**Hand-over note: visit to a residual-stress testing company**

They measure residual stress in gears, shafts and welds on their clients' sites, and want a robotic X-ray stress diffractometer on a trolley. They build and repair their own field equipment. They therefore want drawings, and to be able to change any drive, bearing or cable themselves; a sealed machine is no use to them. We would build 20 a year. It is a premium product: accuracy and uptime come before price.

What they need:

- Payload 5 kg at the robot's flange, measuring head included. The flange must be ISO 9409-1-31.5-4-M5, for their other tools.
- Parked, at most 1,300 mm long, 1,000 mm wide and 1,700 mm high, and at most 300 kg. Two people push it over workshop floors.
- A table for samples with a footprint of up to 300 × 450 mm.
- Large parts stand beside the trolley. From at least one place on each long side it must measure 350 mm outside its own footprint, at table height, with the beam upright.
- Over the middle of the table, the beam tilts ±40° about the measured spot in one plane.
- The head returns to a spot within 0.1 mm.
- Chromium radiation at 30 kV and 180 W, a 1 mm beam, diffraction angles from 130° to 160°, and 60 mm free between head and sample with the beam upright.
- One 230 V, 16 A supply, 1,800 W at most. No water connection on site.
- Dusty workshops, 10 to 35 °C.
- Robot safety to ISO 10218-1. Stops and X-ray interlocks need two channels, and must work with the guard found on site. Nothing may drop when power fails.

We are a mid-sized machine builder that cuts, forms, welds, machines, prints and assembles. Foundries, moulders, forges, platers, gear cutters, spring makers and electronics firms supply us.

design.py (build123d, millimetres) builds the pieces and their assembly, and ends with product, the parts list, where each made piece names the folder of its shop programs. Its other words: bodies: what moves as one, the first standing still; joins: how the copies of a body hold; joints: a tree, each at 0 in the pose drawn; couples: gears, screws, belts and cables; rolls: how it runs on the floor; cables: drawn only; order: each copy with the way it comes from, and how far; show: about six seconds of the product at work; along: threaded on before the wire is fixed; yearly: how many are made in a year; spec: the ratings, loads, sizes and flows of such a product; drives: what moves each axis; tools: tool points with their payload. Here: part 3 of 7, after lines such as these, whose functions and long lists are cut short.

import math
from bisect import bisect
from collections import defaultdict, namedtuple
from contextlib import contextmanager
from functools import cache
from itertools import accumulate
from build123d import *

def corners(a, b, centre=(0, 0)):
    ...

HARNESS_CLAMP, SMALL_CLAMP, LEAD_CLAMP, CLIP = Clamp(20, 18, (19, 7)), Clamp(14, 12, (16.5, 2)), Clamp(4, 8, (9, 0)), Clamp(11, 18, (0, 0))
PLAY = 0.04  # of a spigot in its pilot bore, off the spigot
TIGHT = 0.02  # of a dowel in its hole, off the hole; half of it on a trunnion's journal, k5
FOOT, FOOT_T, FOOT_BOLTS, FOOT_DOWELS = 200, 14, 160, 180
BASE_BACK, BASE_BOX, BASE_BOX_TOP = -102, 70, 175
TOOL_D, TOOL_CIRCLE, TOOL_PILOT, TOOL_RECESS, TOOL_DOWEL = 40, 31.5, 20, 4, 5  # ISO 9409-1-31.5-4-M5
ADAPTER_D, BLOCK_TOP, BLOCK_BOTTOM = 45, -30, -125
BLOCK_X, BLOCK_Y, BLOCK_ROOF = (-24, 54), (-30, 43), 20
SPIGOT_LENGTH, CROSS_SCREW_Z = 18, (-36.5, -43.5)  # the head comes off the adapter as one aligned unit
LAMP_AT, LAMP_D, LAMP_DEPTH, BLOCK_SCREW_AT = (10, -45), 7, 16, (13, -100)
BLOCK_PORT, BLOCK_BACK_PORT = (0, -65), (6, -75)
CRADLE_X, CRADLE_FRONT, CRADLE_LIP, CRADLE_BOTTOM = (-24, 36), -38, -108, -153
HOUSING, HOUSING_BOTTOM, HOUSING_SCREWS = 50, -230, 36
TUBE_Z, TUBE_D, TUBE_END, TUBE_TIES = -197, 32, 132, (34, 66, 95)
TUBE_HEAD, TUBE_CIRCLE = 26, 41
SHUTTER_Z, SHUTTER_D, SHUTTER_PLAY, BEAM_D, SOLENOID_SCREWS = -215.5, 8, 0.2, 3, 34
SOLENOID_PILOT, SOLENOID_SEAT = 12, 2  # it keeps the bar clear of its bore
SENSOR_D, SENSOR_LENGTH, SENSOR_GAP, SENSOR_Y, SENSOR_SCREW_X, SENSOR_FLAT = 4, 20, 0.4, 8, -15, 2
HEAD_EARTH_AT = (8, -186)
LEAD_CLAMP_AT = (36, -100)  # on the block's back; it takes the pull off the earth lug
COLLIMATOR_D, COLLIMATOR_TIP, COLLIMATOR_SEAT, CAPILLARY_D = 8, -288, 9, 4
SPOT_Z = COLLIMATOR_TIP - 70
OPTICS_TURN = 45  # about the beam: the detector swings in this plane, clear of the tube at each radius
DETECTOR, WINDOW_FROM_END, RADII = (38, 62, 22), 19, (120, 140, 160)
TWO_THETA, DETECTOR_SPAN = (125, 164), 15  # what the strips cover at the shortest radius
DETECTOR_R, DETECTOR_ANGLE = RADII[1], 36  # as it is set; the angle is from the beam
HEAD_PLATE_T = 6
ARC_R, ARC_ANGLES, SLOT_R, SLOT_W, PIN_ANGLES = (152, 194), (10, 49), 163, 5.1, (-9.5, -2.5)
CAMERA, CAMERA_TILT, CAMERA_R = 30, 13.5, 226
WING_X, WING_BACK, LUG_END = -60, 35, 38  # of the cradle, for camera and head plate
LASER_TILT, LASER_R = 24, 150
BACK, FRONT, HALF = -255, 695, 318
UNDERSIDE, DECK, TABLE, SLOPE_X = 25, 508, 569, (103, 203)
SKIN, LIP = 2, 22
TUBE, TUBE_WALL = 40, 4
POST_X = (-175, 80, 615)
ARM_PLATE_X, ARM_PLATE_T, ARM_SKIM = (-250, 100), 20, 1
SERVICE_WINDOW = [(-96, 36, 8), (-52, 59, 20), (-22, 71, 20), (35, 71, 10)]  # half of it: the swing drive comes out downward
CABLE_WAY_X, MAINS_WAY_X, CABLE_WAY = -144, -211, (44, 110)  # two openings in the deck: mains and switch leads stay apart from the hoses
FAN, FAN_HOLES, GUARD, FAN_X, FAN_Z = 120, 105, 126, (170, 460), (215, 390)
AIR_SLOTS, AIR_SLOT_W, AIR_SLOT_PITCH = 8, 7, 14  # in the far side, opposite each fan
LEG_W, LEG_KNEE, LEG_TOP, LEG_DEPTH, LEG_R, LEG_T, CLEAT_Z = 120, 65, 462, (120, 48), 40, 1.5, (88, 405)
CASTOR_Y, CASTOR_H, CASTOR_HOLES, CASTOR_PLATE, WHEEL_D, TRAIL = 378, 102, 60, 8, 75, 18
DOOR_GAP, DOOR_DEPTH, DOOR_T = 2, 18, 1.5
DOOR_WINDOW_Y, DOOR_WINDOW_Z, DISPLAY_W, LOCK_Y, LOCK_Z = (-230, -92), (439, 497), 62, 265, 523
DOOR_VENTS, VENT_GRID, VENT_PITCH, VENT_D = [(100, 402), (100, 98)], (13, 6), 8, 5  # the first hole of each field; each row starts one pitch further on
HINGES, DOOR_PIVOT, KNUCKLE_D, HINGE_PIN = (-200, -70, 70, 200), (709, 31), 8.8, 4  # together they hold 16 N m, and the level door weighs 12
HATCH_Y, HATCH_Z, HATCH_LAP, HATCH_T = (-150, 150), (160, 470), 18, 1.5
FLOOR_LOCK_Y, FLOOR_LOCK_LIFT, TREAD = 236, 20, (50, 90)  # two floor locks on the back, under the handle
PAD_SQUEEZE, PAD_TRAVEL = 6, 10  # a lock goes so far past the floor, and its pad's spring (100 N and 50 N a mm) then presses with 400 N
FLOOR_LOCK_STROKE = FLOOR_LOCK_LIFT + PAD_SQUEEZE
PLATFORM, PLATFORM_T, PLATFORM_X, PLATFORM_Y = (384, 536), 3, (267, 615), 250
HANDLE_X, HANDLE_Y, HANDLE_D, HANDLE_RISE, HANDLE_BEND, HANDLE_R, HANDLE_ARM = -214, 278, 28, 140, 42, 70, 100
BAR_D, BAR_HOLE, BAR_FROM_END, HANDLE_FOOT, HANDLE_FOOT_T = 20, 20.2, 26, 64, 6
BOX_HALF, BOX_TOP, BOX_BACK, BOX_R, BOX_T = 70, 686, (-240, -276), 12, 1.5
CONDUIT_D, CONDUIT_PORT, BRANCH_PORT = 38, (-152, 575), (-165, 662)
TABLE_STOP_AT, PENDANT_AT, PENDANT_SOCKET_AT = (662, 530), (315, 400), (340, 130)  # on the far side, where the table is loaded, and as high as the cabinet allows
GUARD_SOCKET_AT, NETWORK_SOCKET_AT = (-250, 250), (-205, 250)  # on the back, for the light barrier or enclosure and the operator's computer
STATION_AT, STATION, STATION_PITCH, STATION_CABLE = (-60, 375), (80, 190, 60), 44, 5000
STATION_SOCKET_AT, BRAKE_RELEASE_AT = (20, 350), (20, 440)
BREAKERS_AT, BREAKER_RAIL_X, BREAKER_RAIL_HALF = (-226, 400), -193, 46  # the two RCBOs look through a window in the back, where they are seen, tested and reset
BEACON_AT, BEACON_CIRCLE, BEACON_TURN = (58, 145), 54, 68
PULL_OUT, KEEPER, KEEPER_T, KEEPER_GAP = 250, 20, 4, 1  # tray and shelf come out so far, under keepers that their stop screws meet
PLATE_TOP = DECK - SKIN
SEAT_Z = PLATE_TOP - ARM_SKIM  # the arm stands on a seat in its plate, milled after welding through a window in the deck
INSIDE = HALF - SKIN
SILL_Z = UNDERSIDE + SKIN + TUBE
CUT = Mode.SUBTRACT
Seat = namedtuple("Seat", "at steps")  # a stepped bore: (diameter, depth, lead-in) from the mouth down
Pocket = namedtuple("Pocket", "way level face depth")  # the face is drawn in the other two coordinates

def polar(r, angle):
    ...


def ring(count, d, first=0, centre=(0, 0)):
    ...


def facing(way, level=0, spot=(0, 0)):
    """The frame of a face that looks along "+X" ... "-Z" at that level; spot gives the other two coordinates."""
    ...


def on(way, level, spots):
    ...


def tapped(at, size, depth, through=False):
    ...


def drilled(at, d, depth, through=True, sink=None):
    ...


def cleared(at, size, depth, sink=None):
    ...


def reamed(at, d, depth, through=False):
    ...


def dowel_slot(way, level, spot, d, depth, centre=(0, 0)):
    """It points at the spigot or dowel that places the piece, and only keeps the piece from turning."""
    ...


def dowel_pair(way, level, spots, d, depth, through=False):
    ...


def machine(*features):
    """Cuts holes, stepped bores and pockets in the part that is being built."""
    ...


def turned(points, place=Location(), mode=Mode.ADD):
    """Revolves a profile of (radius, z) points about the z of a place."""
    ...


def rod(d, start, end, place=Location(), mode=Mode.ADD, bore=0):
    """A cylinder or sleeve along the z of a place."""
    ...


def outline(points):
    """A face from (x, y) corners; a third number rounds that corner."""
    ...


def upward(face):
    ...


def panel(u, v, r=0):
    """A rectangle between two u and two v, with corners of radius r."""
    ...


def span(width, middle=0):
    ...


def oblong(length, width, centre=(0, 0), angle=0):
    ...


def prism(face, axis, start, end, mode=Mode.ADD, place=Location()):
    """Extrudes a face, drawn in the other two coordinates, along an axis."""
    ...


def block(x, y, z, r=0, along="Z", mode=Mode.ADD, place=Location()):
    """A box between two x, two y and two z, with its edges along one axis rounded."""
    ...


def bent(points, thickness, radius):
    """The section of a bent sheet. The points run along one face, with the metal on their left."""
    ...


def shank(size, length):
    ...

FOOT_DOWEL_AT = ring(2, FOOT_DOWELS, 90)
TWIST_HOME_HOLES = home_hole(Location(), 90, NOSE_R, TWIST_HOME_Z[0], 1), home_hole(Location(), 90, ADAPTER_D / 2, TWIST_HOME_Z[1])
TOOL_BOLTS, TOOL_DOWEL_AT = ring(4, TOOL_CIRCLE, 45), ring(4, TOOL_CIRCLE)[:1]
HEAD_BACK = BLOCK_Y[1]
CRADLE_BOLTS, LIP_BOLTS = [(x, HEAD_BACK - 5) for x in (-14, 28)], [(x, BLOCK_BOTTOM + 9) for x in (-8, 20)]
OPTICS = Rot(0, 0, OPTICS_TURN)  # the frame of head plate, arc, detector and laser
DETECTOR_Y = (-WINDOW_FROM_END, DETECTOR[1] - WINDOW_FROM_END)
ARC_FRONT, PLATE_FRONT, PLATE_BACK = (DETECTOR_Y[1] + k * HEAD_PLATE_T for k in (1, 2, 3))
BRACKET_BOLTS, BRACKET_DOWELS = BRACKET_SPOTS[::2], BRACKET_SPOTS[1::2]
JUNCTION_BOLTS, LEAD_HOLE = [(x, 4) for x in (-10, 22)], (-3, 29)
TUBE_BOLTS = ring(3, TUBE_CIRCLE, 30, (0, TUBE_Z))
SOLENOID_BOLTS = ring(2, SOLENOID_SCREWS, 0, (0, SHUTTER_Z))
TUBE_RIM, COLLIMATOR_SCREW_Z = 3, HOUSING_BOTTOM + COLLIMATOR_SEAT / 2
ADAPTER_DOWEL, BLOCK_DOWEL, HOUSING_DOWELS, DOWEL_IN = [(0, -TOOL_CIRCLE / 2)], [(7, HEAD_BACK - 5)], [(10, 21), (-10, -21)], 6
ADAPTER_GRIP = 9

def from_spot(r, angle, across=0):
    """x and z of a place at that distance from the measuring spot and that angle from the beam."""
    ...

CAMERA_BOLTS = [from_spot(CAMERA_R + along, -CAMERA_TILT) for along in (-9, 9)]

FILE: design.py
def adapter_profile():
    r, spigot, end = ADAPTER_D / 2, (TOOL_PILOT - PLAY) / 2, BLOCK_TOP - SPIGOT_LENGTH
    return [(spigot - 0.5, 3), (spigot, 2.5), (spigot, 0), (r - 0.5, 0), (r, -0.5), (r, BLOCK_TOP + 0.5), (r - 0.5, BLOCK_TOP), (spigot, BLOCK_TOP), (spigot, end + 1), (spigot - 1, end)], []


def adapter_cuts():
    return [dowel_slot("+Z", 0, *TOOL_DOWEL_AT, TOOL_DOWEL, 7.5), cleared(on("-Z", BLOCK_TOP, TOOL_BOLTS), 5, -BLOCK_TOP, (9, -BLOCK_TOP - ADAPTER_GRIP)),
            reamed(on("-Z", BLOCK_TOP, ADAPTER_DOWEL), 4, DOWEL_IN + 1)]


def cross_screws(x, y):
    """Where the two screws that hold the head on the adapter's spigot pass these levels."""
    return facing("-X", x, (0, CROSS_SCREW_Z[0])), facing("+Y", y, (0, CROSS_SCREW_Z[1]))


def adapter_side_holes():
    return [tapped(cross_screws(-TOOL_PILOT / 2, TOOL_PILOT / 2), 5, 13), TWIST_HOME_HOLES[1]]


def make_adapter():
    outside, _ = adapter_profile()
    with BuildPart() as part:
        turned([(0, outside[0][1]), *outside, (0, outside[-1][1])])
        machine(*adapter_cuts(), *adapter_side_holes())
    return part.part


def head_block_outline():
    return panel(BLOCK_X, BLOCK_Y, 2)


CROSS_SCREW_HEAD, LAMP_WIRE = 19, (LAMP_AT[0], -17)  # the heads are sunk to this far from the adapter's axis
HEAD_CLAMP = facing("+Y", HEAD_BACK, LEAD_CLAMP_AT)


def head_block_cuts():
    room = panel((BLOCK_X[0] + 4, BLOCK_X[1] - 5), (BLOCK_Y[0] + 8, BLOCK_Y[1] - 10), 10.5)
    walls = zip(cross_screws(BLOCK_X[0], HEAD_BACK), (-BLOCK_X[0], HEAD_BACK))
    return [Pocket("-Z", BLOCK_BOTTOM, room, BLOCK_TOP - BLOCK_BOTTOM - BLOCK_ROOF),
            tapped(on("-Z", BLOCK_BOTTOM, CRADLE_BOLTS), 4, 10),
            reamed(on("-Z", BLOCK_BOTTOM, BLOCK_DOWEL), 4, DOWEL_IN + 1),
            Seat(facing("+Z", BLOCK_TOP), [(TOOL_PILOT, BLOCK_ROOF, 0.5)]),
            reamed(on("+Z", BLOCK_TOP, ADAPTER_DOWEL), 4 - TIGHT, DOWEL_IN),
            drilled(on("+Z", BLOCK_TOP, [LAMP_WIRE]), 4, BLOCK_ROOF),
            *(cleared([place], 5, wall - TOOL_PILOT / 2 + 1, (9.5, wall - CROSS_SCREW_HEAD)) for place, wall in walls),
            tapped(on("-Y", BLOCK_Y[0], [*LIP_BOLTS, BLOCK_SCREW_AT]), 4, 8, True),
            tapped([HEAD_CLAMP * Pos(LEAD_CLAMP.screw)], 4, 7),
            reamed(on("-Y", BLOCK_Y[0], [LAMP_AT]), LAMP_D, LAMP_DEPTH),
            drilled(on("+X", BLOCK_X[1], [BLOCK_PORT]), 10, 5),
            drilled(on("+Y", HEAD_BACK, [BLOCK_BACK_PORT]), 10, 10)]


LAMP_LENGTH = 10


def make_shutter_lamp():
    """It is lit unless the sensor proves the shutter shut."""
    with BuildPart() as part:
        turned([(0, 1.5), (2.5, 1.5), (4.5, 0.6), (4.5, 0), (LAMP_D / 2 + 0.045, 0), (LAMP_D / 2 + 0.045, 1 - LAMP_LENGTH), (LAMP_D / 2 - 0.5, -LAMP_LENGTH), (0, -LAMP_LENGTH)])
    return part.part


def make_head_block():
    with BuildPart() as part:
        prism(head_block_outline(), "Z", BLOCK_BOTTOM, BLOCK_TOP)
        machine(*head_block_cuts())
    return part.part


def cradle_outline():
    """Behind the block it has a slanted face for the head plate, and a wing for the camera."""
    (left, right), (cos, sin) = CRADLE_X, polar(1, OPTICS_TURN)
    end, root = (LUG_END * cos - PLATE_FRONT * sin, LUG_END * sin + PLATE_FRONT * cos), ((WING_BACK * cos - PLATE_FRONT) / sin, WING_BACK)
    return outline([(left, CRADLE_FRONT, 2), (right, CRADLE_FRONT, 2), (right, HEAD_BACK, 2), (*end, 2), (*root, 9), (WING_X, WING_BACK, 2), (WING_X, CAMERA / 2, 2), (left, CAMERA / 2, 9)])


def cradle_cuts():
    thick = BLOCK_BOTTOM - CRADLE_BOTTOM
    return [Pocket("+Z", CRADLE_LIP, panel((WING_X - 12, CRADLE_X[1] + 12), (BLOCK_Y[0], PLATE_BACK + 18)), CRADLE_LIP - BLOCK_BOTTOM),
            cleared(on("+Z", BLOCK_BOTTOM, corners(HOUSING_SCREWS, HOUSING_SCREWS)), 4, thick, (8, 12)),
            tapped(on("+Z", BLOCK_BOTTOM, JUNCTION_BOLTS), 3, 7),
            reamed(on("+Z", BLOCK_BOTTOM, BLOCK_DOWEL), 4 - TIGHT, DOWEL_IN),
            *dowel_pair("-Z", CRADLE_BOTTOM, HOUSING_DOWELS, 3, DOWEL_IN + 0.5),
            drilled(on("+Z", BLOCK_BOTTOM, [LEAD_HOLE]), 6, thick, sink=(7,)),
            cleared(on("-Z", CRADLE_BOTTOM, CRADLE_BOLTS), 4, thick, (8, 6)),
            cleared(on("-Y", CRADLE_FRONT, LIP_BOLTS), 4, BLOCK_Y[0] - CRADLE_FRONT, (8, 4)),
            cleared(on("-Y", CAMERA / 2, CAMERA_BOLTS), 3, WING_BACK - CAMERA / 2)]


def cradle_slant_holes(frame=OPTICS):
    slant = lambda spots: [frame * place for place in on("+Y", PLATE_FRONT, spots)]
    return [tapped(slant(BRACKET_BOLTS), 4, 9), reamed(slant(BRACKET_DOWELS), 4 - TIGHT, 6)]


def make_cradle():
    with BuildPart() as part:
        prism(cradle_outline(), "Z", CRADLE_BOTTOM, CRADLE_LIP)
        machine(*cradle_cuts(), *cradle_slant_holes())
    return part.part


def tube_housing_outline():
    """Seen from the front."""
    half = HOUSING / 2
    return outline([(-half, CRADLE_BOTTOM), (-half, HOUSING_BOTTOM + 4), (4 - half, HOUSING_BOTTOM), (half - 4, HOUSING_BOTTOM), (half, HOUSING_BOTTOM + 4), (half, CRADLE_BOTTOM)])


def tube_housing_cuts():
    half = HOUSING / 2
    return [tapped(on("+Z", CRADLE_BOTTOM, corners(HOUSING_SCREWS, HOUSING_SCREWS)), 4, 11),
            Seat(facing("+Z", CRADLE_BOTTOM), [(38, CRADLE_BOTTOM - TUBE_Z - TUBE_HEAD / 2 - 6, 0)]),  # lightens it
            Seat(facing("+X", half, (0, TUBE_Z)), [(TUBE_HEAD, 40, 0.5)]), tapped(on("+X", half, TUBE_BOLTS), 3, 7),
            reamed(on("+Z", CRADLE_BOTTOM, HOUSING_DOWELS), 3 - TIGHT, DOWEL_IN - 1),
            Seat(facing("+Y", half, (0, SHUTTER_Z)), [(SOLENOID_PILOT, SOLENOID_SEAT, 0.3)]),
            reamed(on("+Y", half, [(0, SHUTTER_Z)]), SHUTTER_D, half + 8), tapped(on("+Y", half, SOLENOID_BOLTS), 3, 7),
            tapped(on("+Y", half, [HEAD_EARTH_AT]), 5, 8),
            reamed(on("-X", -half, [(SENSOR_Y, SHUTTER_Z)]), SENSOR_D, half - SHUTTER_D / 2 + 1, True),
            tapped(on("-Z", HOUSING_BOTTOM, [(SENSOR_SCREW_X, SENSOR_Y)]), 3, SHUTTER_Z - HOUSING_BOTTOM - 1, True),
            reamed(on("-Z", HOUSING_BOTTOM, [(0, 0)]), COLLIMATOR_D, 7), drilled(on("-Z", HOUSING_BOTTOM, [(0, 0)]), BEAM_D, TUBE_Z - HOUSING_BOTTOM - 10),
            tapped(on("-Y", -half, [(0, COLLIMATOR_SCREW_Z)]), 3, half - 3, True)]


def make_tube_housing():
    """The brass shields the tube."""
    with BuildPart() as part:
        prism(tube_housing_outline(), "Y", *span(HOUSING))
        machine(*tube_housing_cuts())
    return part.part


def collimator_profile():
    r, seat, top = COLLIMATOR_D / 2, (COLLIMATOR_D - PLAY) / 2, HOUSING_BOTTOM + 6.5
    outside = [(seat - 0.3, top), (seat, top - 0.3), (seat, HOUSING_BOTTOM), (r + 1, HOUSING_BOTTOM), (r + 1, HOUSING_BOTTOM - 2), (r, HOUSING_BOTTOM - 3),
               (r, COLLIMATOR_TIP + 15), (r + 0.8, COLLIMATOR_TIP + 13), (r + 0.8, COLLIMATOR_TIP + 3), (r - 1, COLLIMATOR_TIP)]
    return outside, [(CAPILLARY_D / 2, top), (CAPILLARY_D / 2, COLLIMATOR_TIP)]


def make_collimator():
    outside, bore = collimator_profile()
    with BuildPart() as part:
        turned(outside + bore[::-1])
    return part.part


def make_capillary():
    with BuildPart() as part:
        rod(CAPILLARY_D - 0.1, COLLIMATOR_TIP, HOUSING_BOTTOM + 6, bore=1)
    return part.part


SOLENOID_SHAFT, SOLENOID_D, SOLENOID_LENGTH, CROSS_PIN, CROSS_PIN_IN = 3, 24, 16, 1.5, 6
SHUTTER_END = HOUSING / 2 - SOLENOID_SEAT - 0.3


def shutter_profile():
    """Along its own z, from the beam's axis to the back of the housing."""
    r, end = (SHUTTER_D - SHUTTER_PLAY) / 2, SHUTTER_END
    return [(r - 0.3, end), (r, end - 0.3), (r, -7), (r - 0.5, -7.5)], []


def shutter_cuts():
    return [reamed([facing("+Z", SHUTTER_END)], SOLENOID_SHAFT, 9), drilled([facing("+X", SHUTTER_D / 2)], BEAM_D, SHUTTER_D),
            drilled([facing("+X", SHUTTER_D / 2, (0, HOUSING / 2 - CROSS_PIN_IN))], CROSS_PIN, SHUTTER_D)]


def shutter_flat():
    """It turns to the sensor, which then no longer sees metal, before the hole opens to the beam."""
    r = (SHUTTER_D - SHUTTER_PLAY) / 2
    return Pocket("+Y", r, panel(span(3 * SHUTTER_D), span(SENSOR_D + 2, SENSOR_Y), 2.9), SENSOR_FLAT)


def make_shutter_sensor():
    with BuildPart() as part:
        rod(SENSOR_D - PLAY, 0, SENSOR_LENGTH)
        chamfer(part.edges().sort_by(Axis.Z)[0], 0.3)
    return part.part


def make_shutter():
    """A cross-drilled bar: a quarter turn lines its hole up with the beam."""
    outside, _ = shutter_profile()
    with BuildPart() as part:
        turned([(0, outside[0][1]), *outside, (0, outside[-1][1])])
        machine(*shutter_cuts(), shutter_flat())
    return part.part

def make_solenoid_case():
    with BuildPart() as part:
        extrude(oblong(SOLENOID_SCREWS + 9, 14), 2)
        rod(SOLENOID_D, 0, SOLENOID_LENGTH)
        rod(SOLENOID_PILOT - PLAY, 0.5 - SOLENOID_SEAT, 0)
        rod(SOLENOID_SHAFT + 0.1, -SOLENOID_SEAT, 4, mode=CUT)
        rod(12.2, 4, 12, mode=CUT)
        machine(cleared(on("+Z", 2, ring(2, SOLENOID_SCREWS)), 3, 2))
    return part.part


def make_solenoid_rotor():
    with BuildPart() as part:
        rod(SOLENOID_SHAFT - PLAY, -10, 4.1)
        rod(12, 4.1, 11.9)
        rod(CROSS_PIN, -SOLENOID_SHAFT, SOLENOID_SHAFT, facing("+X", 0, (0, -CROSS_PIN_IN)), CUT)
    return part.part


PIPE_R, PIPE_ANGLES, WATER_BORE, HOSE_END = TUBE_D / 2 + 1.5, (60, 120), 3, 9
TUBE_PIPES = [polar(PIPE_R, angle) for angle in PIPE_ANGLES]


def make_xray_tube():
    """Along its own z: the anode head, the locating flange, and the body with its water pipes and high-voltage socket."""
    face = HOUSING / 2
    with BuildPart() as part:
        turned([(0, -14), (TUBE_HEAD / 2 - 1, -14), ((TUBE_HEAD - PLAY) / 2, -13), ((TUBE_HEAD - PLAY) / 2, face), (24, face), (24, face + TUBE_RIM), (TUBE_D / 2, face + TUBE_RIM),
                (TUBE_D / 2, TUBE_END - 24), (TUBE_D / 2 + 1, TUBE_END - 24), (TUBE_D / 2 + 1, TUBE_END - 10), (10, TUBE_END - 8), (10, TUBE_END), (0, TUBE_END)])
        for pipe in TUBE_PIPES:
            rod(5, face + TUBE_RIM, TUBE_END, Pos(pipe))
            rod(HOSE_END, TUBE_END - 2, TUBE_END + 12, Pos(pipe))
        for pipe, angle in zip(TUBE_PIPES, PIPE_ANGLES):  # the water's way to the anode and back
            inward = Rot(0, 0, angle) * facing("+X", 0, (0, face + 8))
            rod(WATER_BORE + 1.6, 0, PIPE_R, inward)
            rod(WATER_BORE, 0, PIPE_R, inward, CUT)
            rod(WATER_BORE, face + 6, TUBE_END + 12, Pos(pipe), CUT)
        rod(12, -8, face + 12, mode=CUT)
        machine(cleared(on("+Z", face + TUBE_RIM, ring(3, TUBE_CIRCLE, 30)), 3, TUBE_RIM))
    return part.part


HV_CABLE, HV_GRIP = 12, 3
HV_NUT_D, HV_NUT_FLUTES, HV_NUT_KNURL = 23, 24, 0.3  # round, so that it turns beside the water barbs and their clips


def make_hose_clip():
    """Its ear is pinched shut, and holds the hose on the barb."""
    with BuildPart() as part:
        rod(HOSE_END + 1.4, 0, 6)
        block((0, HOSE_END / 2 + 3), span(4), (0, 6), 1)
        rod(HOSE_END, 0, 6, mode=CUT)
    return part.part


def make_cable_grip():
    """A knurled cap nut that squeezes a cone on the high-voltage cable; z = 0 is the end of its socket."""
    with BuildPart() as part:
        with BuildSketch(Plane.XY.offset(-7.5)):
            Circle(HV_NUT_D / 2)
            with PolarLocations(HV_NUT_D / 2 + 1 - HV_NUT_KNURL, HV_NUT_FLUTES):
                Circle(1, mode=CUT)
        extrude(amount=7.5 + HV_GRIP)
        rod(20, -7.5, 0, mode=CUT)
        Hole(HV_CABLE / 2)
    return part.part


def make_tube_tie():
    """A cable tie round the tube and its pipes."""
    def loop(grow):
        with BuildSketch() as sketch:
            Circle(TUBE_D / 2 + grow)
            with Locations(*TUBE_PIPES):
                Circle(2.5 + grow)
            add(outline([(0, 0), *((x + dx, y + dy) for (x, y), a in zip(TUBE_PIPES, (20, 160)) for dx, dy in [polar(2.5 + grow, a)])]))
            add(panel(span(2 * TUBE_PIPES[0][0]), (0, TUBE_PIPES[0][1] + 2.5 + grow)))
        return sketch.sketch
    with BuildPart() as part:
        extrude(loop(1.3) - loop(0.02), 4.5)
    return part.part


ARC_BOLTS, ARC_DOWELS = ([from_spot(ARC_R[1] - 5, angle) for angle in angles] for angles in ((16, 29), (12, 26)))
LASER_BOLTS = [(23, z) for z in (-179, -165)]
DETECTOR_TRAVEL = (180 - TWO_THETA[1] + DETECTOR_SPAN / 2, 180 - TWO_THETA[0] - DETECTOR_SPAN / 2)


def head_plate_blank():
    top = BLOCK_BOTTOM - 1
    return outline([(-1, top, 4), (-1, CRADLE_BOTTOM, 4), (14, -160, 4), (14, -186, 4), (42, -186, 10), (92, -202, 4), (106, -186, 5), (102, -170, 5), (72, -160, 20), (LUG_END, top, 5)])


def head_plate_cuts():
    back = lambda spots: on("+Y", PLATE_BACK, spots)
    return [cleared(back(BRACKET_BOLTS), 4, HEAD_PLATE_T), *dowel_pair("+Y", PLATE_BACK, BRACKET_DOWELS, 4, HEAD_PLATE_T, True), cleared(back(ARC_BOLTS), 3, HEAD_PLATE_T),
            *dowel_pair("+Y", PLATE_BACK, ARC_DOWELS, 3, HEAD_PLATE_T, True), tapped(back(LASER_BOLTS), 3, HEAD_PLATE_T, True)]


def make_head_plate():
    """It carries the detector's arc and the laser."""
    with BuildPart() as part:
        prism(head_plate_blank(), "Y", PLATE_FRONT, PLATE_BACK)
        machine(*head_plate_cuts())
    return part.part


def arc_blank():
    (inner, outer), (first, last) = ARC_R, ARC_ANGLES
    arc = lambda r, a, b: Edge.make_three_point_arc(from_spot(r, a), from_spot(r, (a + b) / 2), from_spot(r, b))
    face = Face(Wire([arc(inner, first, last), Edge.make_line(from_spot(inner, last), from_spot(outer, last)), arc(outer, last, first),
                      Edge.make_line(from_spot(outer, first), from_spot(inner, first))]))
    return upward(face.fillet_2d(3, face.vertices()))


def arc_ticks():
    """Every two degrees; the carriage's end reads against them."""
    return [[from_spot(r, angle) for r in (ARC_R[1] - 15, ARC_R[1] - (9 if angle % 10 == 0 else 11))] for angle in range(22, 50, 2)]


def arc_cuts():
    first, last = (angle + pin for angle, pin in zip(DETECTOR_TRAVEL, PIN_ANGLES))
    with BuildSketch() as slot:
        SlotArc(Edge.make_three_point_arc(*(from_spot(SLOT_R, angle) for angle in (first, (first + last) / 2, last))), SLOT_W)
    return [Pocket("-Y", ARC_FRONT, upward(slot.face()), HEAD_PLATE_T), tapped(on("-Y", ARC_FRONT, ARC_BOLTS), 3, HEAD_PLATE_T, True),
            reamed(on("-Y", ARC_FRONT, ARC_DOWELS), 3 - TIGHT, HEAD_PLATE_T, True)]


TICK_W, TICK_DEPTH = 1, 0.3


def make_detector_arc():
    with BuildPart() as part:
        prism(arc_blank(), "Y", ARC_FRONT, PLATE_FRONT)
        machine(*arc_cuts())
        for a, b in arc_ticks():
            tick = Vector(b) - Vector(a)
            prism(oblong(tick.length + TICK_W, TICK_W, tuple(Vector(a) + tick / 2)[:2], math.degrees(math.atan2(tick.Y, tick.X))), "Y", ARC_FRONT, ARC_FRONT + TICK_DEPTH, CUT)
    return part.part


CARRIAGE_PINS = [polar(SLOT_R, 90 - angle) for angle in PIN_ANGLES]


def detector_bolts(radius):
    return [(x, radius + DETECTOR[2] / 2) for x in span(DETECTOR[0] - 10)]


def carriage_blank():
    """Its origin is the spot, and z runs out through the detector."""
    half, end = DETECTOR[0] / 2, ARC_R[1] - 15.5
    return outline([(-half, RADII[0], 3), (half, RADII[0], 3), (half, end - 2, 2), (0, end), (-half, end - 2, 4), (-33, SLOT_R + 5, 4), (-33, SLOT_R - 8, 4), (-half, SLOT_R - 14, 4)])


def carriage_cuts():
    """One pair of holes for each goniometer radius, a guide pin and the clamp screw."""
    return [cleared(on("+Y", ARC_FRONT, [spot for radius in RADII for spot in detector_bolts(radius)]), 3, HEAD_PLATE_T, (7.2,)),
            reamed(on("+Y", ARC_FRONT, CARRIAGE_PINS[:1]), 5 - TIGHT, HEAD_PLATE_T, True), tapped(on("+Y", ARC_FRONT, CARRIAGE_PINS[1:]), 5, HEAD_PLATE_T, True)]


def make_carriage():
    with BuildPart() as part:
        prism(carriage_blank(), "Y", ARC_FRONT - HEAD_PLATE_T, ARC_FRONT)
        machine(*carriage_cuts())
    return part.part


DETECTOR_HOLES = tapped(on("+Y", DETECTOR_Y[1], detector_bolts(DETECTOR_R)), 3, 7)
DETECTOR_PLUG_Y, DETECTOR_PLUG_END = 22, DETECTOR_R + DETECTOR[2] + 30


def make_detector():
    with BuildPart() as part:
        block(span(DETECTOR[0]), DETECTOR_Y, (DETECTOR_R, DETECTOR_R + DETECTOR[2]), 2, "Y")
        block(span(33), span(10), (DETECTOR_R, DETECTOR_R + 0.5), mode=CUT)
        machine(DETECTOR_HOLES)
    return part.part


def make_detector_plug():
    """Its hood is screwed on, and grips the lead."""
    back, y = DETECTOR_R + DETECTOR[2], DETECTOR_PLUG_Y
    with BuildPart() as part:
        prism(outline([(y - 15, back), (y + 15, back), (y + 15, back + 14, 3), (y + 7, DETECTOR_PLUG_END, 2), (y - 7, DETECTOR_PLUG_END, 2), (y - 15, back + 14, 3)]), "X", -7, 7)
    return part.part


def make_filter_foil():
    with BuildPart() as part:
        block(span(32.6), span(9.6), (DETECTOR_R + 0.3, DETECTOR_R + 0.5))
    return part.part


def make_clamp_knob():
    with BuildPart() as part:
        with BuildSketch():
            Circle(8)
            with PolarLocations(8.6, 12):
                Circle(1.2, mode=CUT)
        extrude(amount=14)
        turned([(0, 0), (2.5, 0), *shank(5, 2 * HEAD_PLATE_T - 0.5)])
    return part.part


CAMERA_HOLES = tapped(on("+Y", CAMERA / 2, [(0, CAMERA_R + along) for along in (-9, 9)]), 3, 8)


def make_camera():
    with BuildPart() as part:
        block(span(CAMERA - 1), span(CAMERA), span(CAMERA, CAMERA_R), 2)
        rod(9, CAMERA_R + CAMERA / 2, CAMERA_R + CAMERA / 2 + 18, Pos(5, 0))
        machine(CAMERA_HOLES)
    return part.part


def make_camera_lens():
    top = CAMERA_R - CAMERA / 2
    with BuildPart() as part:
        rod(19, top - 36, top)
        for ring_z in (10, 20, 30):
            rod(23, top - ring_z - 3, top - ring_z + 3)
            rod(3, 11, 15, facing("-X", 0, (0, top - ring_z)))
    return part.part


LASER, LASER_PLATE_T = (20, 38, 50), 2
LASER_FRAME = Pos(0, 0, SPOT_Z) * Rot(-LASER_TILT, 0, 0)
LASER_SCREW_AT = [(24, LASER_R + 6), (24, LASER_R + LASER[2] - 6)]
LASER_HOLES = tapped(on("+X", LASER[0] / 2, LASER_SCREW_AT), 3, 7)


def make_laser():
    with BuildPart() as part:
        block(span(LASER[0]), (-8, LASER[1] - 8), (LASER_R, LASER_R + LASER[2]), 3, "X")
        for y in (0, 20):
            rod(7, LASER_R, LASER_R + 1, Pos(0, y), CUT)
        rod(7, LASER_R + LASER[2], LASER_R + LASER[2] + 8, Pos(0, 14))
        machine(LASER_HOLES)
    return part.part


def make_laser_bracket():
    back, web, top, low = PLATE_BACK, LASER[0] / 2, -158, -186
    with BuildPart() as part:
        prism(bent([(web, back + 12), (web, back), (web + 20, back)], LASER_PLATE_T, 2), "Z", low, top)
        prism(outline([(back + 12, top), (back + 12, low), (78, -232, 5), (92, -232, 5), (112, -184, 5), (back + 24, top, 5)]), "X", web, web + LASER_PLATE_T)
        machine(cleared(on("+Y", back + LASER_PLATE_T, LASER_BOLTS), 3, LASER_PLATE_T),
                cleared([LASER_FRAME * place for place in on("+X", web + LASER_PLATE_T, LASER_SCREW_AT)], 3, LASER_PLATE_T))
    return part.part


def make_junction():
    with BuildPart() as part:
        block((-14, 26), (-6, 14), (0, 3), 2)
        block((-5, 17), (-6, 14), (3, 24), 2)
        machine(cleared(on("+Z", 3, JUNCTION_BOLTS), 3, 3))
    return part.part


HOLDER_H, HOLDER_RING, HOLDER_THREAD, HOLDER_FLANGE, HOLDER_SCREWS = 57, 15, 9, 4, ring(4, 47, 45)


def make_holder_stud():
    with BuildPart() as part:
        turned([(0, 12), (9, 12), (9, 8), (6, 8), (6, 0), (4, 0), *shank(8, HOLDER_THREAD)])
    return part.part


def make_holder_ring():
    with BuildPart() as part:
        turned([(6.05, 0.3), (27, 0.3), (27, HOLDER_FLANGE), (20.5, HOLDER_FLANGE), (20.5, HOLDER_RING), (0, HOLDER_RING), (0, 12.1), (9.1, 12.1), (9.1, 7.9), (6.05, 7.9)])
        machine(drilled(on("+Z", HOLDER_FLANGE, HOLDER_SCREWS), 3, HOLDER_FLANGE))
    return part.part


def make_holder():
    """The split ring in which the conduit slides, with its closing lug on top."""
    r = CONDUIT_D / 2 + 1
    with BuildPart() as part:
        turned([(0, -22), (r + 4, -22), (r + 8, -14), (r + 8, 14), (r + 4, 22), (0, 22)], facing("+X", 0, (0, HOLDER_H)))
        turned([(0, HOLDER_RING), (17, HOLDER_RING), (17, HOLDER_RING + 8), (22, HOLDER_H - 16), (0, HOLDER_H - 16)])
        prism(outline([(-21, HOLDER_H + 10), (21, HOLDER_H + 10), (16, HOLDER_H + 47, 4), (-16, HOLDER_H + 47, 4)]), "Y", -9, 9)
        rod(2 * r, -23, 23, facing("+X", 0, (0, HOLDER_H)), CUT)
    return part.part


def make_conduit_cuff():
    """It closes the conduit at z = 0, and grips the cables and hoses where they leave."""
    r = CONDUIT_D / 2
    with BuildPart() as part:
        turned([(r, -12), (r + 2, -12), (r + 2, 1), (r, 3), (r - 2.5, 3), (r - 2.5, 0.5), (r, 0.5)])
    return part.part


# ================================================================ trolley; each piece lies where it does in the product, unless it repeats
RAIL_Y = INSIDE - TUBE / 2
BETWEEN = 2 * (INSIDE - TUBE)
PLATE_UNDER = PLATE_TOP - ARM_PLATE_T
TABLE_TUBE_Z = TABLE - SKIN - TUBE / 2
OUTRIGGER_Z = CASTOR_H + CASTOR_PLATE + TUBE / 2
LEG_X = (POST_X[0], POST_X[2])
TUBE_R = TUBE_WALL
LENGTHS = {"Sill": FRONT - BACK - 2 * SKIN - 4, "Cross tube": BETWEEN, "Table tube": 2 * INSIDE, "Deck post": PLATE_UNDER - SILL_Z,
           "Table post": TABLE_TUBE_Z - TUBE / 2 - SILL_Z, "Outrigger": CASTOR_Y + 36 - INSIDE}
TRAY_SCREWS, SHELF_SCREWS = [(POST_X[2], y) for y in (-262, 262)], [(POST_X[2] - 40, y) for y in (-260, 260)]


def square_tube(length):
    with BuildPart() as part:
        with BuildSketch(Plane.XY.offset(-length / 2)):
            RectangleRounded(TUBE, TUBE, TUBE_R)
            Rectangle(TUBE - 2 * TUBE_WALL, TUBE - 2 * TUBE_WALL, mode=CUT)
        extrude(amount=length)
    return part.part


def make_sill():
    return square_tube(LENGTHS["Sill"])


def make_cross_tube():
    return square_tube(LENGTHS["Cross tube"])


def make_deck_post():
    return square_tube(LENGTHS["Deck post"])


def make_table_post():
    return square_tube(LENGTHS["Table post"])


def make_outrigger():
    return square_tube(LENGTHS["Outrigger"])


def table_tube_cuts():
    return [tapped(on("-Y", -TUBE / 2, [(0, z) for z in (-PLATFORM_Y, PLATFORM_Y)]), 4, TUBE_WALL, True)]


def make_table_tube():
    with BuildPart() as part:
        add(square_tube(LENGTHS["Table tube"]))
        machine(*table_tube_cuts())
    return part.part


def tray_tube_cuts():
    return [tapped(on("-Y", -TUBE / 2, [(0, y) for _, y in TRAY_SCREWS]), 4, TUBE_WALL, True)]


def make_tray_tube():
    with BuildPart() as part:
        add(square_tube(LENGTHS["Cross tube"]))
        machine(*tray_tube_cuts())
    return part.part


RUNNER, RUNNER_WALL, RUNNER_X = 30, 4, (POST_X[0] - TUBE / 2, POST_X[2] + TUBE / 2)


def runner_cuts():
    """A hole at each end, so that one piece serves both sides."""
    half = SHELF_SCREWS[0][0] - sum(RUNNER_X) / 2
    return [tapped(on("-Y", 0, [(BETWEEN / 2 - SHELF_SCREWS[1][1], z) for z in (-half, half)]), 4, RUNNER_WALL, True)]


def angle_bar(length):
    with BuildPart() as part:
        prism(outline([(0, 0), (RUNNER, 0), (RUNNER, RUNNER_WALL), (RUNNER_WALL, RUNNER_WALL), (RUNNER_WALL, RUNNER), (0, RUNNER)]), "Z", *span(length))
    return part.part


def make_runner():
    with BuildPart() as part:
        add(angle_bar(RUNNER_X[1] - RUNNER_X[0]))
        machine(*runner_cuts())
    return part.part


TRAY_RUNNER_X = (POST_X[1] + TUBE / 2 + 1, POST_X[2] - TUBE / 2 - 1)  # between the cross tubes, and level with them


def make_tray_runner():
    return angle_bar(TRAY_RUNNER_X[1] - TRAY_RUNNER_X[0])


def make_keeper():
    """Its edge at y = 0 is welded to a post."""
    with BuildPart() as part:
        extrude(outline([(-KEEPER / 2, 0), (KEEPER / 2, 0), (KEEPER / 2, KEEPER, 2), (-KEEPER / 2, KEEPER, 2)]), KEEPER_T)
    return part.part


HANDLE_BOLTS = ring(3, HANDLE_FOOT - 16)
HANDLE_SCREWS = [(HANDLE_X + u, y + v) for y in (-HANDLE_Y, HANDLE_Y) for u, v in HANDLE_BOLTS]
BOX_FOOT, BOX_FOOT_X = 18, (BASE_BACK - 0.5, BOX_BACK[0] + 2)
BOX_SCREWS = [(x, y) for x in (-112, -192) for y in span(2 * BOX_HALF + BOX_FOOT + 3)]  # a driver passes between the glands to each
BEACON_BOLTS = ring(3, BEACON_CIRCLE, BEACON_TURN)
BEACON_SCREWS = [(BEACON_AT[0] + u, BEACON_AT[1] + v) for u, v in BEACON_BOLTS]


LINER_T, LINER_PROUD, BEACON_HOLE = 1.5, 10, 13


def cable_way(x=0, inset=0):
    return panel(span(CABLE_WAY[0] - 2 * inset, x), span(CABLE_WAY[1] - 2 * inset), 12 - inset)


def make_edge_liner():
    """It keeps the cables off the cut edges, and water on the deck out of the cabinet."""
    with BuildPart() as part:
        prism(Face(cable_way().outer_wire(), [cable_way(0, LINER_T).outer_wire()]), "Z", PLATE_UNDER - 1, DECK + LINER_PROUD)
    return part.part


def arm_seat():
    return panel((BASE_BACK - 2, FOOT / 2 + 1), span(FOOT + 2), 16)


def arm_plate_blank():
    window = outline([(x, -y, r) for x, y, r in SERVICE_WINDOW] + SERVICE_WINDOW[::-1])
    return Face(panel(ARM_PLATE_X, span(2 * INSIDE - 4), 6).outer_wire(), [cable_way(CABLE_WAY_X).outer_wire(), cable_way(MAINS_WAY_X).outer_wire(), window.outer_wire()])


def arm_plate_holes():
    top = lambda spots: on("+Z", PLATE_TOP, spots)
    return [tapped(top(spots), size, ARM_PLATE_T, True) for spots, size in ((corners(FOOT_BOLTS, FOOT_BOLTS), 10), (HANDLE_SCREWS, 6))] + [
        tapped(top(BOX_SCREWS + BEACON_SCREWS), 4, 9), drilled(top([BEACON_AT]), BEACON_HOLE, ARM_PLATE_T)]


def arm_seat_cuts():
    return [Pocket("+Z", PLATE_TOP, arm_seat(), ARM_SKIM), reamed(on("+Z", SEAT_Z, FOOT_DOWEL_AT), 6, 8)]


def make_arm_plate():
    with BuildPart() as part:
        prism(arm_plate_blank(), "Z", PLATE_UNDER, PLATE_TOP)
        machine(*arm_plate_holes(), *arm_seat_cuts())
    return part.part


def castor_plate_cuts():
    return [tapped(on("+Z", CASTOR_PLATE, corners(CASTOR_HOLES, CASTOR_HOLES)), 6, CASTOR_PLATE, True)]


CASTOR_PLATE_SIZE = (CASTOR_HOLES + 24, CASTOR_HOLES + 20)
FLOOR_LOCK_Z = UNDERSIDE + SKIN + CASTOR_PLATE_SIZE[0] / 2
FLOOR_LOCKS = {"near floor lock": (-FLOOR_LOCK_Y, FLOOR_LOCK_Z), "far floor lock": (FLOOR_LOCK_Y, FLOOR_LOCK_Z)}


def make_castor_plate():
    with BuildPart() as part:
        with BuildSketch():
            RectangleRounded(*CASTOR_PLATE_SIZE, 5)
        extrude(amount=CASTOR_PLATE)
        machine(*castor_plate_cuts())
    return part.part


PLATFORM_SCREWS = [(x, y) for x in PLATFORM_X for y in (-PLATFORM_Y, PLATFORM_Y)]
FANS = [(x, z) for x in FAN_X for z in FAN_Z]


def make_top_sheet():
    """Deck, slope, table and the lip behind which the door's locks catch."""
    with BuildPart() as part:
        prism(bent([(FRONT, TABLE - LIP), (FRONT, TABLE), (SLOPE_X[1], TABLE), (SLOPE_X[0] + 3, DECK), (BACK, DECK)], SKIN, SKIN), "Y", -INSIDE, INSIDE)
        for opening in (cable_way(CABLE_WAY_X), cable_way(MAINS_WAY_X), arm_seat()):
            prism(opening, "Z", PLATE_TOP, DECK, CUT)
        machine(cleared(on("+Z", DECK, HANDLE_SCREWS), 6, SKIN), cleared(on("+Z", DECK, BOX_SCREWS + BEACON_SCREWS), 4, SKIN),
                drilled(on("+Z", DECK, [BEACON_AT]), BEACON_HOLE, SKIN), cleared(on("+Z", TABLE, PLATFORM_SCREWS), 5, SKIN))
    return part.part


def side_sheet(y):
    with BuildPart() as part:
        prism(outline([(BACK, UNDERSIDE), (FRONT, UNDERSIDE, 2 * SKIN), (FRONT, TABLE, 2 * SKIN), (SLOPE_X[1], TABLE, 2 * SKIN), (SLOPE_X[0] + 3, DECK, SKIN), (BACK, DECK)]), "Y", *y)
        for x in LEG_X:
            block(span(TUBE + 1, x), y, span(TUBE + 1, OUTRIGGER_Z), 2, "Y", CUT)
    return part.part


def make_fan_side():
    with BuildPart() as part:
        add(side_sheet((-HALF, -INSIDE)))
        machine(drilled(on("-Y", -HALF, FANS), FAN - 4, SKIN), cleared(on("-Y", -HALF, [spot for fan in FANS for spot in corners(FAN_HOLES, FAN_HOLES, fan)]), 4, SKIN))
    return part.part


def make_vent_side():
    with BuildPart() as part:
        add(side_sheet((INSIDE, HALF)))
        with BuildSketch(Plane.XZ.offset(-HALF)):  # the air leaves by these slots
            with Locations(*FANS), GridLocations(1, AIR_SLOT_PITCH, 1, AIR_SLOTS):
                SlotOverall(FAN, AIR_SLOT_W)
        extrude(amount=SKIN, mode=CUT)
        machine(drilled(on("+Y", HALF, [TABLE_STOP_AT, PENDANT_SOCKET_AT, STATION_SOCKET_AT, BRAKE_RELEASE_AT]), PANEL_HOLE, SKIN),
                drilled([STATION_PLACE * Pos(spot) for spot in STATION_SCREWS], CLINCH_HOLE, SKIN))
    return part.part


STATION_PLACE, STATION_EAR, STATION_GLAND = facing("+Y", HALF, STATION_AT), 4, 20
STATION_SCREWS = [(x, side * (STATION[1] / 2 + 7)) for x, side in ((-25, -1), (25, 1))]
STATION_KNOBS = {"Station stop": 40, "Reset button knob": 26, "Mode selector": 24, "Key switch knob": 24}
STATION_HOLES = on("+Z", STATION[2], [(0, STATION_PITCH * (k - 1.5)) for k in range(len(STATION_KNOBS))])


def make_station():  # its cable leaves at +y
    wide, long, deep = STATION
    with BuildPart() as part:
        block(span(wide), span(long), (0, deep), 6)
        block(span(wide), span(long + 28), (0, STATION_EAR), 6)
        rod(18, 0, STATION_GLAND, facing("+Y", long / 2, (0, deep / 2)))
        block(span(wide - 2 * SKIN), span(long - 2 * SKIN), (SKIN, deep - SKIN), 4, mode=CUT)
        machine(drilled(STATION_HOLES, 22, SKIN), cleared(on("+Z", STATION_EAR, STATION_SCREWS), 4, STATION_EAR))
    return part.part


PENDANT_HEAD, PENDANT_GRIP, PENDANT_T, HOOK_H, HOOK_PLAY = (169, 135), (128, 180), 50, 40, 1.5


def make_pendant():  # z = 0 is its shoulders, and y = 0 its back
    (wide, high), (narrow, low) = PENDANT_HEAD, PENDANT_GRIP
    right = [(narrow / 2, -low, 20), (narrow / 2, 0), (wide / 2, 0, 4), (wide / 2, high, 20)]
    with BuildPart() as part:
        prism(outline(right + [(-x, *rest) for x, *rest in right[::-1]]), "Y", 0, PENDANT_T)
        block(span(116), (PENDANT_T - 1, PENDANT_T), (10, 94), 2, "Y", CUT)
        rod(14, -low - 20, -low, Pos(0, PENDANT_T / 2))
    return part.part


def make_pendant_stop():
    with BuildPart() as part:
        turned([(0, 0), (11, 0), (11, 6), (15, 9), (15, 15), (11, 18), (0, 18)])
    return part.part


def make_pendant_hook():  # a pair of them carries the pendant's shoulders, and lets its cable pass between
    x, out = PENDANT_GRIP[0] / 2 + HOOK_PLAY, PENDANT_T + HOOK_PLAY
    with BuildPart() as part:
        prism(bent([(x - 24, out), (x, out), (x, 0), (x + 18, 0)], SKIN, SKIN), "Z", *span(HOOK_H))
    return part.part


PANEL_HOLE, CLINCH_HOLE = 22.5, 5.4
HATCH_SCREWS = [(y, z) for y in span(HATCH_Y[1] - HATCH_Y[0] + HATCH_LAP) for z in (HATCH_Z[0] - HATCH_LAP / 2, sum(HATCH_Z) / 2, HATCH_Z[1] + HATCH_LAP / 2)]


BREAKER_WEB, BREAKER_FLANGE = BREAKER_RAIL_HALF + 6, 20
BREAKER_RAIL = Plane((BREAKER_RAIL_X, *BREAKERS_AT), x_dir=(0, -1, 0), z_dir=(-1, 0, 0)).location  # it stands upright
BREAKER_RAIL_SCREWS = span(2 * BREAKER_RAIL_HALF - 10)
BREAKER_SCREWS = [(BREAKERS_AT[0], z) for z in span(2 * BREAKER_WEB + BREAKER_FLANGE + 6, BREAKERS_AT[1])]


def make_breaker_bracket():
    """A top hat, which holds the rail so far in that only the breakers' fronts stand out."""
    (y, z), foot = BREAKERS_AT, BACK + SKIN
    half = [(foot + SKIN, BREAKER_WEB + SKIN + BREAKER_FLANGE), (foot + SKIN, BREAKER_WEB + SKIN), (BREAKER_RAIL_X + SKIN, BREAKER_WEB + SKIN)]
    with BuildPart() as part:
        prism(bent([(x, z - dz) for x, dz in half] + [(x, z + dz) for x, dz in half[::-1]], SKIN, SKIN), "Y", *span(40, y))
        machine(drilled(on("-X", foot, BREAKER_SCREWS) + [BREAKER_RAIL * Pos(0, v) for v in BREAKER_RAIL_SCREWS], CLINCH_HOLE, SKIN))
    return part.part


def make_back_sheet():
    with BuildPart() as part:
        block((BACK, BACK + SKIN), (-INSIDE, INSIDE), (UNDERSIDE, PLATE_TOP))
        block((BACK, BACK + SKIN), HATCH_Y, HATCH_Z, 10, "X", CUT)
        block((BACK, BACK + SKIN), span(2 * MODULE_NOSE + 1, BREAKERS_AT[0]), span(2 * MODULE_SIZES["Breaker"][0] + 1, BREAKERS_AT[1]), 1, "X", CUT)
        machine(drilled(on("-X", BACK, [GUARD_SOCKET_AT, NETWORK_SOCKET_AT]), PANEL_HOLE, SKIN), drilled(on("-X", BACK, HATCH_SCREWS), CLINCH_HOLE, SKIN),
                cleared(on("-X", BACK, BREAKER_SCREWS), 4, SKIN),
                cleared(on("-X", BACK, [spot for lock in FLOOR_LOCKS.values() for spot in corners(CASTOR_HOLES, CASTOR_HOLES, lock)]), 6, SKIN))
    return part.part


def make_hatch():  # behind it are the terminals, the controller's plugs and the underside of the swing drive
    with BuildPart() as part:
        block((BACK - HATCH_T, BACK), *((low - HATCH_LAP, high + HATCH_LAP) for low, high in (HATCH_Y, HATCH_Z)), 8, "X")
        machine(cleared(on("-X", BACK - HATCH_T, HATCH_SCREWS), 4, HATCH_T))
    return part.part


LUG_T, LUG_LENGTH, LOCK_WASHER_T = 0.8, 20, 1


def make_eye():
    """For a wire or a rope, with its crimp barrel along x."""
    with BuildPart() as part:
        rod(10, 0, LUG_T)
        block((0, LUG_LENGTH), span(4), (0, LUG_T))
        rod(5, 10, LUG_LENGTH, facing("+X", 0, (0, 2.6)))
        rod(5.3, 0, LUG_T, mode=CUT)
    return part.part


LEAF_SCREWS = [(FRONT - 18, y) for y in span(34)]
HINGE_SCREWS = [(x, y + dy) for y in HINGES for x, dy in LEAF_SCREWS]


def make_floor_sheet():
    with BuildPart() as part:
        prism(bent([(BACK + SKIN, UNDERSIDE), (FRONT, UNDERSIDE), (FRONT, UNDERSIDE + LIP + 3)], SKIN, SKIN), "Y", -INSIDE, INSIDE)
        machine(drilled(on("-Z", UNDERSIDE, HINGE_SCREWS), CLINCH_HOLE, SKIN))
    return part.part


def platform_cuts():
    return [cleared(on("+Z", TABLE + PLATFORM_T, PLATFORM_SCREWS), 4, PLATFORM_T, (9,))]


def make_platform():
    with BuildPart() as part:
        block(span(PLATFORM[0], sum(PLATFORM_X) / 2), span(PLATFORM[1]), (TABLE, TABLE + PLATFORM_T), 3)
        machine(*platform_cuts())
    return part.part


# ---- a leg cover: y runs out from the cabinet's side, x = 0 is its middle
LEG_PROFILE = [(LEG_DEPTH[0], UNDERSIDE), (LEG_DEPTH[0], LEG_KNEE), (LEG_DEPTH[1], LEG_TOP), (0, LEG_TOP)]
CLEAT_EAR, CLEAT_W, CLEAT_T, CLEAT_SCREW_Y = 29, 20, 4, 20


def make_leg_wrap():
    with BuildPart() as part:
        prism(bent(LEG_PROFILE, LEG_T, LEG_R - LEG_T), "X", *span(LEG_W - 2 * LEG_T))
    return part.part


def make_leg_cheek():
    with BuildPart() as part:
        prism(outline([(0, UNDERSIDE), LEG_PROFILE[0], *((*bend, LEG_R) for bend in LEG_PROFILE[1:3]), LEG_PROFILE[3]]), "X", 0, LEG_T)
        machine(cleared(on("+X", LEG_T, [(CLEAT_SCREW_Y, z) for z in CLEAT_Z]), 4, LEG_T))
    return part.part


def cleat_cuts():
    half = LEG_W / 2 - LEG_T
    return [tapped([facing(way, level, (CLEAT_SCREW_Y, 0))], 4, CLEAT_T, True) for way, level in (("+X", half), ("-X", -half))]


def make_leg_cleat():
    half = LEG_W / 2 - LEG_T
    with BuildPart() as part:
        prism(bent([(-half, CLEAT_EAR), (-half, 0), (half, 0), (half, CLEAT_EAR)], CLEAT_T, CLEAT_T), "Z", *span(CLEAT_W))
        machine(*cleat_cuts())
    return part.part


# ---- castors; the origin is on the floor under the plate's middle
def castor_top():
    with BuildPart() as part:
        block(span(CASTOR_HOLES + 16), span(CASTOR_HOLES + 16), (CASTOR_H - 4, CASTOR_H), 7)
        machine(cleared(on("+Z", CASTOR_H, corners(CASTOR_HOLES, CASTOR_HOLES)), 6, 4))
    return part.part


def castor_fork(trail, top):
    with BuildPart() as part:
        prism(outline([(-22, top), (-22, top - 14), (-trail - 12, WHEEL_D / 2 - 12, 9), (-trail + 12, WHEEL_D / 2 - 12, 9), (22, top - 14), (22, top)]), "Y", -17, 17)
        block(span(100), span(26), (0, WHEEL_D + 4), mode=CUT)
        rod(10, -17, 17, facing("+Y", 0, (-trail, WHEEL_D / 2)))
    return part.part


def make_fixed_castor():
    with BuildPart() as part:
        add([castor_top(), castor_fork(0, CASTOR_H - 4)])
    return part.part


def make_swivel_plate():
    with BuildPart() as part:
        add(castor_top())
        rod(50, CASTOR_H - 12, CASTOR_H - 4)
    return part.part


def make_swivel_fork():
    with BuildPart() as part:
        add(castor_fork(TRAIL, CASTOR_H - 16))
        rod(52, CASTOR_H - 18, CASTOR_H - 12)
    return part.part


def make_wheel():
    with BuildPart() as part:
        rod(WHEEL_D, -12.8, 12.8, bore=10.1)
        fillet(part.edges().filter_by(GeomType.CIRCLE).group_by(SortBy.RADIUS)[-1], 3)
    return part.part


# ---- floor lock; the origin is on the floor under the middle of its plate, which lies on x = 0
LOCK_OUT, LOCK_ROD, LOCK_GUIDE, LOCK_PLATE_T = 30, 24, (45, 115), 4


def make_floor_lock_body():
    """Its catch holds the foot down, until a toe presses the lever at its side."""
    with BuildPart() as part:
        block((-LOCK_PLATE_T, 0), span(CASTOR_HOLES + 16), span(CASTOR_HOLES + 16, FLOOR_LOCK_Z), 7, "X")
        block((-LOCK_OUT, 0), span(30), (LOCK_GUIDE[0], FLOOR_LOCK_Z + CASTOR_HOLES / 2))
        rod(LOCK_ROD + 12, *LOCK_GUIDE, Pos(-LOCK_OUT, 0))
        block((-LOCK_OUT - 52, -LOCK_OUT), span(36), span(4, LOCK_GUIDE[0] + 15), 6)
        rod(LOCK_ROD + 0.2, *LOCK_GUIDE, Pos(-LOCK_OUT, 0), CUT)
        machine(cleared(on("-X", -LOCK_PLATE_T, corners(CASTOR_HOLES, CASTOR_HOLES, (0, FLOOR_LOCK_Z))), 6, LOCK_PLATE_T))
    return part.part


PAD_TOP, PAD_STEM, PAD_HEAD = FLOOR_LOCK_LIFT + 12, 12, (16, 60, 64)  # the head on its stem: diameter, from and to


def make_floor_lock_foot():
    """Raised: the hollow rod, which holds the pad's spring, and the tread that takes a whole shoe."""
    low, high, r = PAD_TOP + PAD_TRAVEL, LOCK_GUIDE[1] + FLOOR_LOCK_STROKE, LOCK_ROD / 2
    with BuildPart() as part:
        turned([(0, low), (r + 4, low), (r + 4, LOCK_GUIDE[0]), (r, LOCK_GUIDE[0]), (r, high), (0, high)], Pos(-LOCK_OUT, 0))
        block((-TREAD[0] - 12, -12), span(TREAD[1]), (high, high + 6), 10)
        rod(PAD_STEM + 0.2, low, PAD_HEAD[1], Pos(-LOCK_OUT, 0), CUT)
        rod(PAD_HEAD[0] + 0.4, PAD_HEAD[1], LOCK_GUIDE[1], Pos(-LOCK_OUT, 0), CUT)
    return part.part


def make_floor_lock_pad():
    low, (head, under, over) = FLOOR_LOCK_LIFT, PAD_HEAD
    with BuildPart() as part:
        turned([(0, low), (24, low), (24, PAD_TOP - 3), (16, PAD_TOP), (PAD_STEM / 2, PAD_TOP), (PAD_STEM / 2, under), (head / 2, under), (head / 2, over), (0, over)], Pos(-LOCK_OUT, 0))
    return part.part


# ---- door
def pan(u, v, depth, thickness):
    """A sheet between two u and two v on z = 0, with its four edges folded up and relieved corners."""
    t, inset = thickness, 2 * thickness
    with BuildPart() as part:
        prism(bent([(u[0], depth), (u[0], 0), (u[1], 0), (u[1], depth)], t, t), "Y", v[0] + inset + 0.5, v[1] - inset - 0.5)
        prism(bent([(v[0], depth), (v[0], 0), (v[1], 0), (v[1], depth)], t, t), "X", u[0] + inset + 0.5, u[1] - inset - 0.5)
    return part.part


DOOR_FACE = FRONT + DOOR_GAP + DOOR_DEPTH
DOOR_INNER = DOOR_FACE - DOOR_T
LEAF_STUDS = [(y, DOOR_PIVOT[1] + 32) for y in span(30)]

DOOR_STUDS = [(y + dy, z) for y in HINGES for dy, z in LEAF_STUDS]
LOCKS = [(y, LOCK_Z) for y in (-LOCK_Y, LOCK_Y)]
LOCK_D, LOCK_FLATS = 16, 14


def lock_section(play=0):
    """Its flats keep the lock from turning in the door."""
    with BuildSketch() as sketch:
        Circle((LOCK_D + play) / 2)
        Rectangle(LOCK_FLATS + play, 2 * LOCK_D, mode=Mode.INTERSECT)
    return sketch.face()


def make_door():
    with BuildPart() as part:
        add(pan((UNDERSIDE, TABLE), (-HALF, HALF), DOOR_DEPTH, DOOR_T).moved(Plane((DOOR_FACE, 0, 0), x_dir=(0, 0, 1), z_dir=(-1, 0, 0)).location))
        block((DOOR_INNER, DOOR_FACE), DOOR_WINDOW_Y, DOOR_WINDOW_Z, 2, "X", CUT)
        for y in HINGES:
            block((FRONT, DOOR_FACE - 3 * DOOR_T), span(54, y), (UNDERSIDE, UNDERSIDE + DOOR_T), mode=CUT)  # room for the hinge
        for lock in on("+X", DOOR_FACE, LOCKS):
            prism(lock_section(0.3), "Z", -DOOR_T, 0, CUT, lock)
        with BuildSketch(Plane.YZ.offset(DOOR_INNER)):
            with Locations(*DOOR_VENTS), Locations(*((VENT_PITCH * (k + row), VENT_PITCH * row) for k in range(VENT_GRID[0]) for row in range(VENT_GRID[1]))):
                Circle(VENT_D / 2)
        extrude(amount=DOOR_T, mode=CUT)
    return part.part


def make_hinge_frame_leaf():
    x, z = DOOR_PIVOT
    with BuildPart() as part:
        prism(bent([(FRONT - 28, UNDERSIDE - 2), (FRONT + 4, UNDERSIDE - 2), (FRONT + 4, z + 5)], 2, 2), "Y", *span(50))
        block((FRONT + 2, x - KNUCKLE_D / 2 - 0.2), span(50), (z + 2, z + 5))
        for y in ((-25, -12), (12, 25)):
            block((FRONT + 2, x), y, (z + 0.5, z + KNUCKLE_D / 2))
            rod(KNUCKLE_D, *y, facing("+Y", 0, DOOR_PIVOT))
        rod(HINGE_PIN, -12, 12, facing("+Y", 0, DOOR_PIVOT))
        machine(cleared(on("-Z", UNDERSIDE - 2, LEAF_SCREWS), 4, 2))
    return part.part


def make_hinge_door_leaf():
    x, z = DOOR_PIVOT
    with BuildPart() as part:
        rod(KNUCKLE_D, -11.9, 11.9, facing("+Y", 0, DOOR_PIVOT))
        block((x + 1, DOOR_INNER), span(23.8), (z + 1, z + 22))
        block((x + 1, DOOR_INNER), span(44), (z + 22, z + 40))
        block((x - 2, x), span(23.8), (z - 6.5, z))  # the stop
        rod(HINGE_PIN + PLAY, -12, 12, facing("+Y", 0, DOOR_PIVOT), CUT)
        machine(cleared(on("+X", DOOR_INNER, LEAF_STUDS), 4, DOOR_INNER - x - 1, (6, 1)))
    return part.part


LOCK_GRIP = DOOR_FACE - FRONT + SKIN


def make_lock_body():
    with BuildPart() as part:
        turned([(0, 4), (9, 4), (11, 2), (11, 0), (0, 0)])
        prism(lock_section(), "Z", 3 - LOCK_GRIP, 0)
        Hole(5.05)
    return part.part


def make_lock_plug():
    with BuildPart() as part:
        turned([(0, 7), (7, 7), (7, 4.1), (5, 4.1), (5, 2.9 - LOCK_GRIP), (6.5, 2.9 - LOCK_GRIP), (6.5, -LOCK_GRIP), (0, -LOCK_GRIP)])
        prism(outline([(-5, 7), (5, 7), (10, 20, 4), (-10, 20, 4)]), "X", -1.5, 1.5)
        block(span(6), span(6), (-LOCK_GRIP - 2.8, -LOCK_GRIP))
        rod(4, -LOCK_GRIP - 3, -LOCK_GRIP + 8, mode=CUT)
    return part.part


def make_lock_cam():
    with BuildPart() as part:
        block(span(16), (-8, 35), (-LOCK_GRIP - 3, -LOCK_GRIP), 7)
        block(span(6.05), span(6.05), (-LOCK_GRIP - 3, -LOCK_GRIP), mode=CUT)
    return part.part


# ---- handle; a post stands on its origin and bends toward -x
HANDLE_WALL = 2
HANDLE_END = Pos(-HANDLE_R, 0, HANDLE_RISE) * Rot(0, -HANDLE_BEND, 0) * Pos(HANDLE_R, 0, HANDLE_ARM)


def handle_post(side):
    with BuildPart() as part:
        with BuildLine(Plane.XZ) as path:
            rise = Line((0, 0), (0, HANDLE_RISE))
            knee = JernArc(rise @ 1, rise % 1, HANDLE_R, HANDLE_BEND)
            Line(knee @ 1, knee @ 1 + (knee % 1) * HANDLE_ARM)
        with BuildSketch():
            Circle(HANDLE_D / 2)
            Circle(HANDLE_D / 2 - HANDLE_WALL, mode=CUT)
        sweep(path=path.line)
        rod(BAR_HOLE, 0, HANDLE_D, HANDLE_END * facing(side, 0, (0, -BAR_FROM_END)), CUT)
    return part.part
